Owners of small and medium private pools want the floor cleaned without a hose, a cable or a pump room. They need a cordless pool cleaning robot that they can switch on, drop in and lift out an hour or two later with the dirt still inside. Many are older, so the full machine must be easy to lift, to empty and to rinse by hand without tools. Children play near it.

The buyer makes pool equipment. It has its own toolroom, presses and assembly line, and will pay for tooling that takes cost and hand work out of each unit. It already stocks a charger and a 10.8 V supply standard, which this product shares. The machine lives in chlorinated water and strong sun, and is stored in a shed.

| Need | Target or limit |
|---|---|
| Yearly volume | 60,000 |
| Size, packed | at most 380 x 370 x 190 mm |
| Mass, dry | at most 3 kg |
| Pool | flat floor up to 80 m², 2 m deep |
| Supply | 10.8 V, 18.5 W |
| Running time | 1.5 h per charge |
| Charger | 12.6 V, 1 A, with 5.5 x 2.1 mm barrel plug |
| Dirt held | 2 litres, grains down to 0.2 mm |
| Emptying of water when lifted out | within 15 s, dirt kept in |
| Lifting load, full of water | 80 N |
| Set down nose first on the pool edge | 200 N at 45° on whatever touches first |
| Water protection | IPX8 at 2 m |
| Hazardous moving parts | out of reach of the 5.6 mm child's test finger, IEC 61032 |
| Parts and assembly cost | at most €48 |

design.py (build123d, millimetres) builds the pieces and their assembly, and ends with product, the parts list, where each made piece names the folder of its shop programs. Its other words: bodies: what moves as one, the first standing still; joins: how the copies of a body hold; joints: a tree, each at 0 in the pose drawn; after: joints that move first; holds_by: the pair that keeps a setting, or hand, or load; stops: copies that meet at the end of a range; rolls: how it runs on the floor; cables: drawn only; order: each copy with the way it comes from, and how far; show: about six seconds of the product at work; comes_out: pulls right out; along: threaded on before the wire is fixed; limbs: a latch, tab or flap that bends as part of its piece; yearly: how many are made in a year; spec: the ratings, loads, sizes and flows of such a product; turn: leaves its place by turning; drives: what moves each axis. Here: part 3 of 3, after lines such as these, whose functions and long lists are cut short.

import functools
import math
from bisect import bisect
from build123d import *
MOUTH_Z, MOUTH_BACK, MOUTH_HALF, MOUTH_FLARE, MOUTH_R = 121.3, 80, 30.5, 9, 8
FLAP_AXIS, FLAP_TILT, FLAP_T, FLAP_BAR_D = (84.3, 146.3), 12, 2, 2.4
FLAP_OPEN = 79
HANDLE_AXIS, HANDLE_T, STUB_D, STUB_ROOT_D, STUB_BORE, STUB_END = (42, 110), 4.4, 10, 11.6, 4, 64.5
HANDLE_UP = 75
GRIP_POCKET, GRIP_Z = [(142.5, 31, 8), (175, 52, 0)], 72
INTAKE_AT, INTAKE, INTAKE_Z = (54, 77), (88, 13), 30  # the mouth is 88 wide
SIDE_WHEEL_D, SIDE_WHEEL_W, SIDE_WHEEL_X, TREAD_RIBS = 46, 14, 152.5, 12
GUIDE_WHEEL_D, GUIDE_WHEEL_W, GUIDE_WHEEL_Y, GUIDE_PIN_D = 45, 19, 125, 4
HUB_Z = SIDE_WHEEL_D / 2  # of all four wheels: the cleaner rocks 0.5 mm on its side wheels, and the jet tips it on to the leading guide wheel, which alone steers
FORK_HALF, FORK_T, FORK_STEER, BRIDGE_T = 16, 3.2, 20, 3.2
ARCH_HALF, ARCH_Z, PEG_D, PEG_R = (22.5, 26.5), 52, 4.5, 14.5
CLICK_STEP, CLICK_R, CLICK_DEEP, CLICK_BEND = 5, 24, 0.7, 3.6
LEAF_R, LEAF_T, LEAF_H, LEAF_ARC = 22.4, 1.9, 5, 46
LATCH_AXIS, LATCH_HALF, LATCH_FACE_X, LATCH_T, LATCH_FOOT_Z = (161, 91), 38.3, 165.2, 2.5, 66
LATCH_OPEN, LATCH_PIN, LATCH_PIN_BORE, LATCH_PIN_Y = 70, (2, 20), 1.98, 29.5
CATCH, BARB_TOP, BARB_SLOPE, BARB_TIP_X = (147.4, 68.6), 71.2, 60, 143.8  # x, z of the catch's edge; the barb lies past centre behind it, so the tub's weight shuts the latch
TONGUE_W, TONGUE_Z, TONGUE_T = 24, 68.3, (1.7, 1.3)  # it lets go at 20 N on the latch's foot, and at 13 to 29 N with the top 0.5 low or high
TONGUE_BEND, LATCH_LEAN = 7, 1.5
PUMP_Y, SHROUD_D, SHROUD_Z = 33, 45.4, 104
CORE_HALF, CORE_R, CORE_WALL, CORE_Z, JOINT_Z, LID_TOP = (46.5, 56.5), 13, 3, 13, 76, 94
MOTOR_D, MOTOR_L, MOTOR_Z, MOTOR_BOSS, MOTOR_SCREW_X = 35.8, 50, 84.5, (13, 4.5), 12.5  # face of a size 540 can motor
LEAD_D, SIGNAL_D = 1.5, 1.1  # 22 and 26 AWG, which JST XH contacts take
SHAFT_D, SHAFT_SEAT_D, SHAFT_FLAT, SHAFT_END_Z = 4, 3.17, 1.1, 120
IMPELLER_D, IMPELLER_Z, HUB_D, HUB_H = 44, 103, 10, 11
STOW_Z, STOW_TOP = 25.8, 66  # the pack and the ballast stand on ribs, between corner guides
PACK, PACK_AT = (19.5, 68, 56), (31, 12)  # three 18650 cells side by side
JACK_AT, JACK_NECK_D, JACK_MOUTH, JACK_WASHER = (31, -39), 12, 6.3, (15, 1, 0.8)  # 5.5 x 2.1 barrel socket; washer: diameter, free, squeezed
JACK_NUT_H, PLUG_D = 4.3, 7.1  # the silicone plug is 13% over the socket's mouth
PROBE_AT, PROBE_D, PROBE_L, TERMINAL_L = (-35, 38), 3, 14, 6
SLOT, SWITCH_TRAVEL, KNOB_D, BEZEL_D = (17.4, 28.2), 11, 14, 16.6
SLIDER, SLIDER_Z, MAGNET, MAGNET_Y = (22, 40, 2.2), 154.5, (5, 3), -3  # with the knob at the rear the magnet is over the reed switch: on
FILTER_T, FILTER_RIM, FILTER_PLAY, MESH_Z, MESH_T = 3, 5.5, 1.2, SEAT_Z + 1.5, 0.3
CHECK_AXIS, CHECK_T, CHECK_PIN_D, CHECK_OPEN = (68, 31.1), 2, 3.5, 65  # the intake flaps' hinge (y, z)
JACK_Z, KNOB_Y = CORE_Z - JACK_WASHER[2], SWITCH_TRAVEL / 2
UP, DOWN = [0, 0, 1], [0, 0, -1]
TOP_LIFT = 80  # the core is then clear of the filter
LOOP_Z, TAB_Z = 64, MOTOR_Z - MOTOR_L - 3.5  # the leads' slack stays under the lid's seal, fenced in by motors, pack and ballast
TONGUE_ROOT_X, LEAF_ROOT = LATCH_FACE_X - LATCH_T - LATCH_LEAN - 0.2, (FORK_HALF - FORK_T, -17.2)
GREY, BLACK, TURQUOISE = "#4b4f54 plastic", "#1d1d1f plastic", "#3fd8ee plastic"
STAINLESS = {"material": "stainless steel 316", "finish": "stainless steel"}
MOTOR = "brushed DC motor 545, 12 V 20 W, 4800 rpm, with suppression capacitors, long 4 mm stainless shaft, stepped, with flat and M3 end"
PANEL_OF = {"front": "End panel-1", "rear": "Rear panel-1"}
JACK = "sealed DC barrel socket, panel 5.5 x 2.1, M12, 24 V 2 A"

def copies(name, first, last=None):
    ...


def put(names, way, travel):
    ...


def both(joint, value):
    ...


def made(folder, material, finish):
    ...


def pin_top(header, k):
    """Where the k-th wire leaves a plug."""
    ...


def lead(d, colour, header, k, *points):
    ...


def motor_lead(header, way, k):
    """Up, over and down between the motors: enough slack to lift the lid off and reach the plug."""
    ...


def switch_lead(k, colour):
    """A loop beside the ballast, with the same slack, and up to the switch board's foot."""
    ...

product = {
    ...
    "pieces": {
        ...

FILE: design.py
        "Drain mesh": made("drain_mesh", "fabric", "white fabric"),  # of the filter's cloth, so the dirt stays in; the water presses it on its seat
        "Drain valve": made("drain_valve", "silicone", "black rubber"),
        "Filter frame": made("filter_frame", "PP", "white plastic"),
        "Filter mesh": made("filter_mesh", "fabric", "white fabric"),
        "Upper shell": made("upper_shell", "ASA", GREY),
        "Hood": made("hood", "ASA", GREY),
        "End panel": made("end_panel", "ASA", TURQUOISE),
        "Rear panel": made("rear_panel", "ASA", TURQUOISE),
        "Duct": made("duct", "ASA", TURQUOISE),
        "Outlet flap": made("outlet_flap", "ASA", "#6c7075 plastic"),
        "Handle": made("handle", "PC-ABS", BLACK),
        "Left grille": made("left_grille", "ASA", "#34363a plastic"),
        "Right grille": made("right_grille", "ASA", "#34363a plastic"),
        "Latch": made("latch", "acetal (POM)", GREY),
        "Latch pin": {"bought": "knurled hinge pin 2 x 20, A4", **STAINLESS, "grams": 0.5},
        "Latch frame": made("latch_frame", "ASA", GREY),
        "Slider": made("slider", "PC", "clear"),
        "Knob": made("knob", "ASA", TURQUOISE),
        "Magnet": {"bought": "MAGNET 5x3"},
        "Friction ring": {"bought": "ORING 13x2", "material": "silicone"},  # 40 Shore A: the slider takes about 10 N
        "Switch guide": made("switch_guide", "PC", "clear"),
        "Cover screw": {"bought": "TAPPING 2.9x9.5", **STAINLESS},
        "Board screw": {"bought": "TAPPING 2.9x8", **STAINLESS},
        "Core screw": {"bought": "TAPPING 2.9x13", **STAINLESS},
        "Core box": made("core_box", "PC-ABS", "#2b2d30 plastic"),
        "Lid seal": made("lid_seal", "silicone", "red rubber"),
        "Core lid": made("core_lid", "ABS", "clear"),  # the transparent grade, MABS, which takes tapping screws without crazing
        "Shaft seal": {"bought": "rotary shaft seal 4 x 10 x 4, FKM, stainless spring", "material": "rubber FKM", "finish": "black rubber", "grams": 0.6},
        "Motor plate": made("motor_plate", "galvanised steel DX51D", "zinc steel"),
        "Pump motor": {"bought": MOTOR, "material": "steel", "finish": "zinc steel", "grams": 105, "threads": [{"male": False, "d": 3, "pitch": 0.5, "from": [x, 0, 0], "to": [x, 0, -3]} for x in (MOTOR_SCREW_X, -MOTOR_SCREW_X)]},
        "Motor rotor": {"bought": MOTOR, **STAINLESS, "grams": 60, "threads": [{"male": True, "d": 3, "pitch": 0.5, "from": [0, 0, IMPELLER_Z + HUB_H - MOTOR_Z - 1], "to": [0, 0, SHAFT_END_Z - MOTOR_Z]}]},
        "Motor screw": {"bought": "ISO7045 M3x5"},  # enters 3 mm, all that the motor allows
        "Motor washer": {"bought": "DIN137 M3"},
        "Impeller": made("impeller", "PA6-GF30", "white plastic"),
        "Impeller washer": {"bought": "ISO7089 M3", **STAINLESS},
        "Impeller nut": {"bought": "ISO10511 M3", **STAINLESS},  # 0.3 N m clamps the hub between its washers on the shaft's shoulder: 500 N, 17 MPa
        "Switch board": made("switch_board", "FR4", "green"),
        "Control board": made("control_board", "FR4", "green"),
        **{f"{name} {kind}": {"bought": f"JST XH {kind}, {ways} ways, 3 A", "material": "PA6", "finish": "white plastic", "grams": 0.15 * ways} for name, ways in (("Two-way", 2), ("Pack", 3), ("Switch", 4)) for kind in ("header", "plug")},
        "Battery pack": {"bought": "lithium-ion battery pack 3 x 18650, 10.8 V 3400 mAh, with protection board and thermistor", "material": "PVC", "finish": "blue plastic", "grams": 160},
        "Ballast": made("ballast", "mild steel S235", "zinc steel"),
        "Foam pad": made("foam_pad", "foam", "black foam"),
        "Charging socket": {"bought": JACK, "material": "PA6-GF30", "finish": "black plastic", "grams": 2.5, "threads": [{"male": True, "d": JACK_NECK_D, "pitch": 1, "from": [0, 0, 0], "to": [0, 0, 14]}]},
        "Socket washer": {"bought": "rubber sealing washer 12 x 15 x 1, EPDM", "material": "rubber EPDM", "finish": "black rubber", "grams": 0.1},
        "Socket nut": {"bought": "panel nut M12 x 1", "material": "brass", "finish": "nickel", "grams": 2, "threads": [{"male": False, "d": JACK_NECK_D, "pitch": 1, "from": [0, 0, 0], "to": [0, 0, JACK_NUT_H]}]},
        "Port plug": made("port_plug", "silicone", "black rubber"),
        "Water probe": made("water_probe", "stainless steel 316", "stainless steel"),  # potted in epoxy; the water presses its head home
        "Probe terminal": {"bought": "push-on crimp sleeve for a 3 mm pin, tinned brass", "material": "brass", "finish": "nickel", "grams": 0.3},
    },
    "bodies": {
        "tub": ["Tub-1", "Filter frame-1", "Filter mesh-1", *copies("Axle", 1, 2), *copies("Brush", 1, 2), *copies("Drain mesh", 1, 2), *copies("Drain valve", 1, 2)],
        "top": [
            *(f"{name}-1" for name in ("Upper shell", "Hood", "End panel", "Rear panel", "Left grille", "Right grille", "Switch guide", "Core box", "Lid seal", "Core lid", "Motor plate", "Switch board", "Control board", "Pack header", "Pack plug", "Switch header", "Switch plug", "Battery pack", "Ballast", "Charging socket", "Socket washer", "Socket nut", "Port plug")),
            *(copy for name, count in (("Duct", 2), ("Latch frame", 2), ("Shaft seal", 2), ("Pump motor", 2), ("Foam pad", 2), ("Water probe", 2), ("Latch pin", 4), ("Motor screw", 4), ("Motor washer", 4), ("Probe terminal", 2), ("Two-way header", 4), ("Two-way plug", 4), ("Cover screw", 27), ("Board screw", 4), ("Core screw", 14)) for copy in copies(name, 1, count)),
        ],
        "handle": ["Handle-1"],
        "switch": ["Slider-1", "Knob-1", "Magnet-1", "Friction ring-1"],
        **{f"{end} pump": [f"Motor rotor-{k}", f"Impeller-{k}", f"Impeller washer-{k}", f"Impeller washer-{k + 2}", f"Impeller nut-{k}"] for k, end in ((1, "front"), (2, "rear"))},
        **{f"{end} {body}": [f"{name}-{k}" for name in names] for k, end in ((1, "front"), (2, "rear")) for body, names in (
            ("outlet", ("Outlet flap",)), ("intake", ("Intake flap",)), ("fork", ("Fork", "Wheel pin", "Fork screw")), ("wheel", ("Guide wheel",)))},
        **{f"{side} {body}": [f"{name}-{k}"] for k, side in ((1, "left"), (2, "right")) for body, name in (("wheel", "Side wheel"), ("latch", "Latch"))},
    },
    "joins": [
        *([f"{a}-{k}", b.format(k), how] for k in (1, 2) for a, b, how in (("Axle", "Tub-1", "press"), ("Wheel pin", "Fork-{}", "press"), ("Brush", "Tub-1", "snap"), ("Drain valve", "Tub-1", "snap"), ("Drain mesh", "Tub-1", "glue"), ("Shaft seal", "Core lid-1", "press"), ("Water probe", "Core box-1", "glue"), ("Probe terminal", "Water probe-{}", "press"), ("Foam pad", "Motor plate-1", "glue"))),
        ["Filter frame-1", "Filter mesh-1", "overmould"], ["Filter frame-1", "Tub-1", "rests"],  # loose in the open tub; the core and the shell's inner wall keep it down
        *([f"Latch pin-{k}", f"Latch frame-{(k + 1) // 2}", "press"] for k in range(1, 5)),
        ["Knob-1", "Slider-1", "glue"], ["Magnet-1", "Slider-1", "glue"], ["Port plug-1", "Charging socket-1", "press"],
        *([f"{name} header-{k}", other, how] for name, k in (("Pack", 1), ("Switch", 1), *(("Two-way", k) for k in range(1, 5))) for other, how in (("Control board-1", "solder"), (f"{name} plug-{k}", "snap"))),
    ],
    "joints": [
        {"name": "top", "type": "slide", "on": "tub", "moves": "top", "at": [0, 0, JOINT_Z], "axis": UP, "range": [0, TOP_LIFT], "comes_out": True, "holds_by": "hand", "after": {**both("tongue", TONGUE_BEND), **both("latch", LATCH_OPEN)}},
        {"name": "handle", "type": "hinge", "on": "top", "moves": "handle", "at": [0, *HANDLE_AXIS], "axis": [1, 0, 0], "range": [0, HANDLE_UP], "holds_by": "hand"},
        {"name": "switch", "type": "slide", "on": "top", "moves": "switch", "at": [0, KNOB_Y, SLIDER_Z], "axis": [0, -1, 0], "range": [0, SWITCH_TRAVEL], "holds_by": ["Friction ring-1", "Switch guide-1"]},
        *(joint for k, way, end in ((1, -1, "front"), (2, 1, "rear")) for joint in (
            {"name": f"{end} pump", "type": "hinge", "on": "top", "moves": f"{end} pump", "at": [0, way * PUMP_Y, MOTOR_Z], "axis": DOWN},
            {"name": f"{end} outlet", "type": "hinge", "on": "top", "moves": f"{end} outlet", "at": [0, way * FLAP_AXIS[0], FLAP_AXIS[1]], "axis": [way, 0, 0], "range": [0, FLAP_OPEN], "holds_by": "load"},
            {"name": f"{end} intake", "type": "hinge", "on": "tub", "moves": f"{end} intake", "at": [way * INTAKE_AT[0], way * CHECK_AXIS[0], CHECK_AXIS[1]], "axis": [way, 0, 0], "range": [0, CHECK_OPEN], "holds_by": "load"},
            {"name": f"{end} steering", "type": "hinge", "on": "tub", "moves": f"{end} fork", "at": [0, way * GUIDE_WHEEL_Y, ARCH_Z], "axis": UP, "range": [-FORK_STEER, FORK_STEER], "after": {f"{end} click": CLICK_BEND}, "holds_by": [f"Fork-{k}", "Tub-1"]},
            {"name": f"{end} wheel", "type": "hinge", "on": f"{end} fork", "moves": f"{end} wheel", "at": [0, way * GUIDE_WHEEL_Y, HUB_Z], "axis": [1, 0, 0]})),
        *(joint for way, side in ((-1, "left"), (1, "right")) for joint in (
            {"name": f"{side} wheel", "type": "hinge", "on": "tub", "moves": f"{side} wheel", "at": [way * SIDE_WHEEL_X, 0, HUB_Z], "axis": [1, 0, 0]},
            {"name": f"{side} latch", "type": "hinge", "on": "top", "moves": f"{side} latch", "at": [way * LATCH_AXIS[0], 0, LATCH_AXIS[1]], "axis": [0, -way, 0], "range": [0, LATCH_OPEN], "after": {f"{side} tongue": TONGUE_BEND}, "holds_by": "hand"})),
    ],
    "limbs": [
        *({"name": f"{side} tongue", "of": f"Latch-{k}", "box": [[BARB_TIP_X - 1, -TONGUE_W / 2 - 1, LATCH_FOOT_Z], [TONGUE_ROOT_X, TONGUE_W / 2 + 1, GRIP_Z]], "at": [way * TONGUE_ROOT_X, 0, TONGUE_Z - TONGUE_T[0] / 2], "axis": [0, -way, 0], "range": [0, TONGUE_BEND]} for k, way, side in ((1, -1, "left"), (2, 1, "right"))),
        *({"name": f"{end} click", "of": f"Fork-{k}", "box": [[-4, -CLICK_R - 1, ARCH_Z - LEAF_H - 1], [LEAF_ROOT[0], -FORK_HALF, ARCH_Z]], "at": [way * LEAF_ROOT[0], way * (GUIDE_WHEEL_Y + LEAF_ROOT[1]), ARCH_Z - LEAF_H / 2], "axis": DOWN, "range": [0, CLICK_BEND]} for k, way, end in ((1, -1, "front"), (2, 1, "rear"))),
    ],
    "stops": [
        {"joint": "handle", "at": 0, "between": ["Handle-1", "Upper shell-1"]}, {"joint": "handle", "at": HANDLE_UP, "between": ["Handle-1", "Upper shell-1"]},
        *({"joint": "switch", "at": at, "between": ["Slider-1", "Switch guide-1"]} for at in (0, SWITCH_TRAVEL)),
        *({"joint": f"{end} {joint}", "at": at, "between": [f"{a}-{k}", b]} for k, end in ((1, "front"), (2, "rear")) for joint, at, a, b in (
            ("outlet", 0, "Outlet flap", PANEL_OF[end]), ("outlet", FLAP_OPEN, "Outlet flap", "Hood-1"), ("intake", 0, "Intake flap", "Tub-1"), ("intake", CHECK_OPEN, "Intake flap", "Tub-1"), ("steering", FORK_STEER, "Fork", "Tub-1"), ("steering", -FORK_STEER, "Fork", "Tub-1"))),
        *({"joint": f"{side} latch", "at": at, "between": [f"Latch-{k}", other.format(k)]} for k, side in ((1, "left"), (2, "right")) for at, other in ((0, "Tub-1"), (LATCH_OPEN, "Latch frame-{}"))),
    ],
    "rolls": {"along": [0, 1, 0], "wheels": [["front wheel", "Guide wheel-1"], ["rear wheel", "Guide wheel-2"], ["left wheel", "Side wheel-1"], ["right wheel", "Side wheel-2"]]},
    # A pump turns about 3500 rpm and lifts 5 m3/h through 1.4 kPa; the jet pushes with about 1.2 N, for 16 m/min. Its peak is set by the board's limit of 2.5 A.
    # The controller changes pumps at a wall, which an accelerometer on its board feels. If it has met none, it ends the arc in reverse after 10 s and the straight run after 60 s.
    "drives": [{"joint": f"{end} pump", "by": [f"Pump motor-{k}", f"Motor rotor-{k}"], "rated": 0.035, "peak": 0.055, "speed": 21000, "brake": False} for k, end in ((1, "front"), (2, "rear"))],
    # Rails: 10.8 V from the pack (1.7 A at rated load, held to 2.5 A, 3 A fused), through the main MOSFET that the reed switch in the mast turns on; 3.3 V, 20 mA from the board's regulator.
    # Each pump motor: a low-side MOSFET with freewheel diode and a shared shunt, two 22 AWG leads; only one runs at a time, and it starts on a ramp.
    # Charging socket, 12.6 V 1 A: two 22 AWG leads, through two MOSFETs back to back to the pack. The adaptor wakes the controller, which closes them only under 13 V and at 0 to 45 C in the pack.
    # Pack: two 22 AWG leads and its thermistor's wire.
    # Water probes: two 26 AWG wires to an analogue input. Reed switch and a blue and a red lamp under each window: a four-core lead from the switch board. The slide switch cuts both drives.
    "cables": [
        *(motor_lead(f"{end} pump", way, k) for way, end in ((-1, "front"), (1, "rear")) for k in (0, 1)),
        *(lead(d, colour, "pack", k, ((*pin_top("pack", k)[:2], LOOP_Z - 6), UP), ((PACK_AT[0] - PACK[0] / 2, pin_top("pack", k)[1], LOOP_Z + 4), (1, 0, 0))) for k, (d, colour) in enumerate(((LEAD_D, "red"), (SIGNAL_D, "yellow"), (LEAD_D, "black")))),
        *(lead(LEAD_D, colour, "charge", k, ((15, pin_top("charge", k)[1], 60), UP), ((17.5, -18, STOW_TOP + 4 + 3 * k), (0.4, -1, 0)), ((24, -29, STOW_TOP + 3 + 3 * k), (0.6, -1, -0.4)), ((JACK_AT[0], JACK_AT[1] - 4 * k, 55), DOWN), ((JACK_AT[0], JACK_AT[1] - 4 * k, JACK_Z + 18.5), DOWN)) for k, colour in enumerate(("red", "black"))),
        *(lead(SIGNAL_D, "white", "probes", k, ((-25.5, way * 27, 48), (0, way, 0)), ((PROBE_AT[0], way * PROBE_AT[1], CORE_Z + PROBE_L + TERMINAL_L), DOWN)) for k, way in enumerate((-1, 1))),
        *(switch_lead(k, colour) for k, colour in enumerate(("black", "blue", "green", "red"))),
    ],
    "order": [
        {"put": ["Tub-1"]},
        *(step for k, way in ((1, -1), (2, 1)) for step in (
            {"group": f"side wheel {k}", "steps": [{"put": [f"Side wheel-{k}"]}, put(f"Axle-{k}", [way, 0, 0], 40)]}, put(f"@side wheel {k}", [way, 0, 0], 40),
            {"group": f"guide wheel {k}", "steps": [{"put": [f"Fork-{k}"]}, put(f"Guide wheel-{k}", DOWN, 40), put(f"Wheel pin-{k}", [1, 0, 0], 40)]}, put(f"@guide wheel {k}", DOWN, 60))),
        put(copies("Fork screw", 1, 2), UP, 30), put(copies("Brush", 1, 2), UP, 80), put(copies("Intake flap", 1, 2), UP, 60), put(copies("Drain mesh", 1, 2), UP, 70), put(copies("Drain valve", 1, 2), DOWN, 20),
        {"group": "filter", "steps": [{"put": ["Filter mesh-1"]}, put("Filter frame-1", UP, 20)]}, put("@filter", UP, 30),
        {"group": "top", "steps": [
            {"put": ["Upper shell-1"]},
            put(["Left grille-1", "Right grille-1"], UP, 50), put(copies("Cover screw", 14, 17), DOWN, 40),
            put([*PANEL_OF.values()], UP, 50), put(copies("Cover screw", 5, 9), DOWN, 40),
            put(copies("Duct", 1, 2), UP, 40), put(copies("Cover screw", 10, 13), UP, 20),
            *({**put(f"Outlet flap-{k}", UP, 30), "turn": {"at": [0, way * FLAP_AXIS[0], FLAP_AXIS[1]], "axis": [way, 0, 0], "angle": 90 - FLAP_TILT}} for k, way in ((1, -1), (2, 1))),
            put("Handle-1", UP, 50),
            {"group": "hood", "steps": [
                {"put": ["Hood-1"]},
                {"group": "slider", "steps": [{"put": ["Slider-1"]}, put("Magnet-1", UP, 10), put("Knob-1", UP, 10), put("Friction ring-1", DOWN, 10)]},
                put("@slider", DOWN, 50), put("Switch guide-1", DOWN, 50), put(copies("Cover screw", 26, 27), DOWN, 40)]},
            put("@hood", UP, 60), put(copies("Cover screw", 1, 4), DOWN, 80),
            put(copies("Latch frame", 1, 2), DOWN, 50), put(copies("Cover screw", 18, 21), DOWN, 40),
            {"group": "core", "steps": [
                {"put": ["Core box-1"]},
                put("Socket washer-1", DOWN, 10), put("Charging socket-1", DOWN, 30), put("Socket nut-1", UP, 70), put("Port plug-1", DOWN, 15), put(copies("Water probe", 1, 2), DOWN, 20), put(copies("Probe terminal", 1, 2), UP, 60),
                {"group": "board", "steps": [{"put": ["Control board-1"]}, put(["Pack header-1", "Switch header-1", *copies("Two-way header", 1, 4)], UP, 10)]},
                put("@board", UP, 60), put(copies("Board screw", 1, 4), UP, 60), put("Lid seal-1", UP, 10),
                {"group": "lid", "steps": [
                    {"put": ["Core lid-1"]}, put(copies("Shaft seal", 1, 2), UP, 15), put("Switch board-1", DOWN, 80),
                    {"group": "motors", "steps": [{"put": ["Motor plate-1"]}, *(put([f"Pump motor-{k}", f"Motor rotor-{k}"], DOWN, 40) for k in (1, 2)), put(copies("Motor washer", 1, 4), UP, 10), put(copies("Motor screw", 1, 4), UP, 10), put(copies("Foam pad", 1, 2), DOWN, 15)]},
                    put("@motors", DOWN, 50), put(copies("Cover screw", 22, 25), DOWN, 20)]},
                # the lid lies in a nest beside the box, the motors' ends at its rim, while the leads are plugged into the still empty box; the pack is connected last
                put(["Switch plug-1", *copies("Two-way plug", 1, 4)], UP, 60), put(["Ballast-1", "Battery pack-1"], UP, 60), put("Pack plug-1", UP, 60),
                put("@lid", UP, 60), put(copies("Core screw", 1, 10), DOWN, 20),
                put(copies("Impeller washer", 1, 2), UP, 25), put(copies("Impeller", 1, 2), UP, 25), put(copies("Impeller washer", 3, 4), UP, 10), put(copies("Impeller nut", 1, 2), UP, 10)]},
            put("@core", DOWN, 100), put(copies("Core screw", 11, 14), DOWN, 20)]},
        put("@top", UP, TOP_LIFT),
        *(step for k, way in ((1, -1), (2, 1)) for step in ({**put(f"Latch-{k}", [way, 0, 0], 30), "turn": {"at": [way * LATCH_AXIS[0], 0, LATCH_AXIS[1]], "axis": [0, -way, 0], "angle": LATCH_OPEN / 2}}, put(f"Latch pin-{2 * k - 1}", [0, way, 0], 40), put(f"Latch pin-{2 * k}", [0, -way, 0], 40))),
    ],

    "show": [
        {"move": {"front click": CLICK_BEND, "rear click": CLICK_BEND}, "seconds": 0.1},
        {"move": {"front steering": -FORK_STEER, "rear steering": FORK_STEER}, "seconds": 0.3},
        {"move": {"front steering": 0, "rear steering": CLICK_STEP}, "seconds": 0.3},
        {"move": {"front click": 0, "rear click": 0}, "seconds": 0.1},
        {"move": {"rear pump": 540, "rear outlet": FLAP_OPEN, "front intake": CHECK_OPEN, "rear intake": CHECK_OPEN}, "seconds": 0.4},
        {"move": {"rear pump": 3600, "roll": -300}, "seconds": 1.2, "steady": True},
        {"move": {"front pump": 540, "rear outlet": 0, "front outlet": FLAP_OPEN}, "seconds": 0.4},
        {"move": {"front pump": 3600, "roll": 0}, "seconds": 1.2, "steady": True},
        {"move": {"front outlet": 0, "front intake": 0, "rear intake": 0, "switch": SWITCH_TRAVEL, "handle": HANDLE_UP, **both("tongue", TONGUE_BEND)}, "seconds": 0.6},
        {"move": both("latch", LATCH_OPEN), "seconds": 0.3},
        {"move": {"top": TOP_LIFT}, "seconds": 0.6},
        {"move": {"top": 0, "rear click": CLICK_BEND}, "seconds": 0.5},
        {"move": {**both("latch", 0), "handle": 0, "rear steering": 0}, "seconds": 0.4},
        {"move": {**both("tongue", 0), "rear click": 0, "switch": 0}, "seconds": 0.2},
    ],
    "spec": {
        "size": [None, 343, 170], "grams": 2700, "volts": 10.8, "watts": 18.5, "ip": 68, "run_hours": 1.5,  # the rating is IPX8, with no figure for dust
        # lifted out full of water, and set down nose first on the front wheel
        "loads": [{"on": "Handle-1", "newtons": 80, "way": UP, "at": [0, 140, 165]}, {"on": "Fork-1", "newtons": 200, "way": [0, 0.7, 0.7], "at": [0, -GUIDE_WHEEL_Y, HUB_Z]}],
        "flows": [flow for way, end in ((-1, "front"), (1, "rear")) for flow in (
            {"of": "water", "in": [way * INTAKE_AT[0], way * INTAKE_AT[1], INTAKE_Z - 8], "out": [way * 100, way * 15, MESH_Z - 6], "open": {f"{end} intake": CHECK_OPEN}},
            {"of": "water", "in": [way * 100, way * 15, MESH_Z + 8], "out": [0, way * MOUTH_BACK, MOUTH_Z + 12], "open": {f"{end} outlet": FLAP_OPEN}})],
    },
}
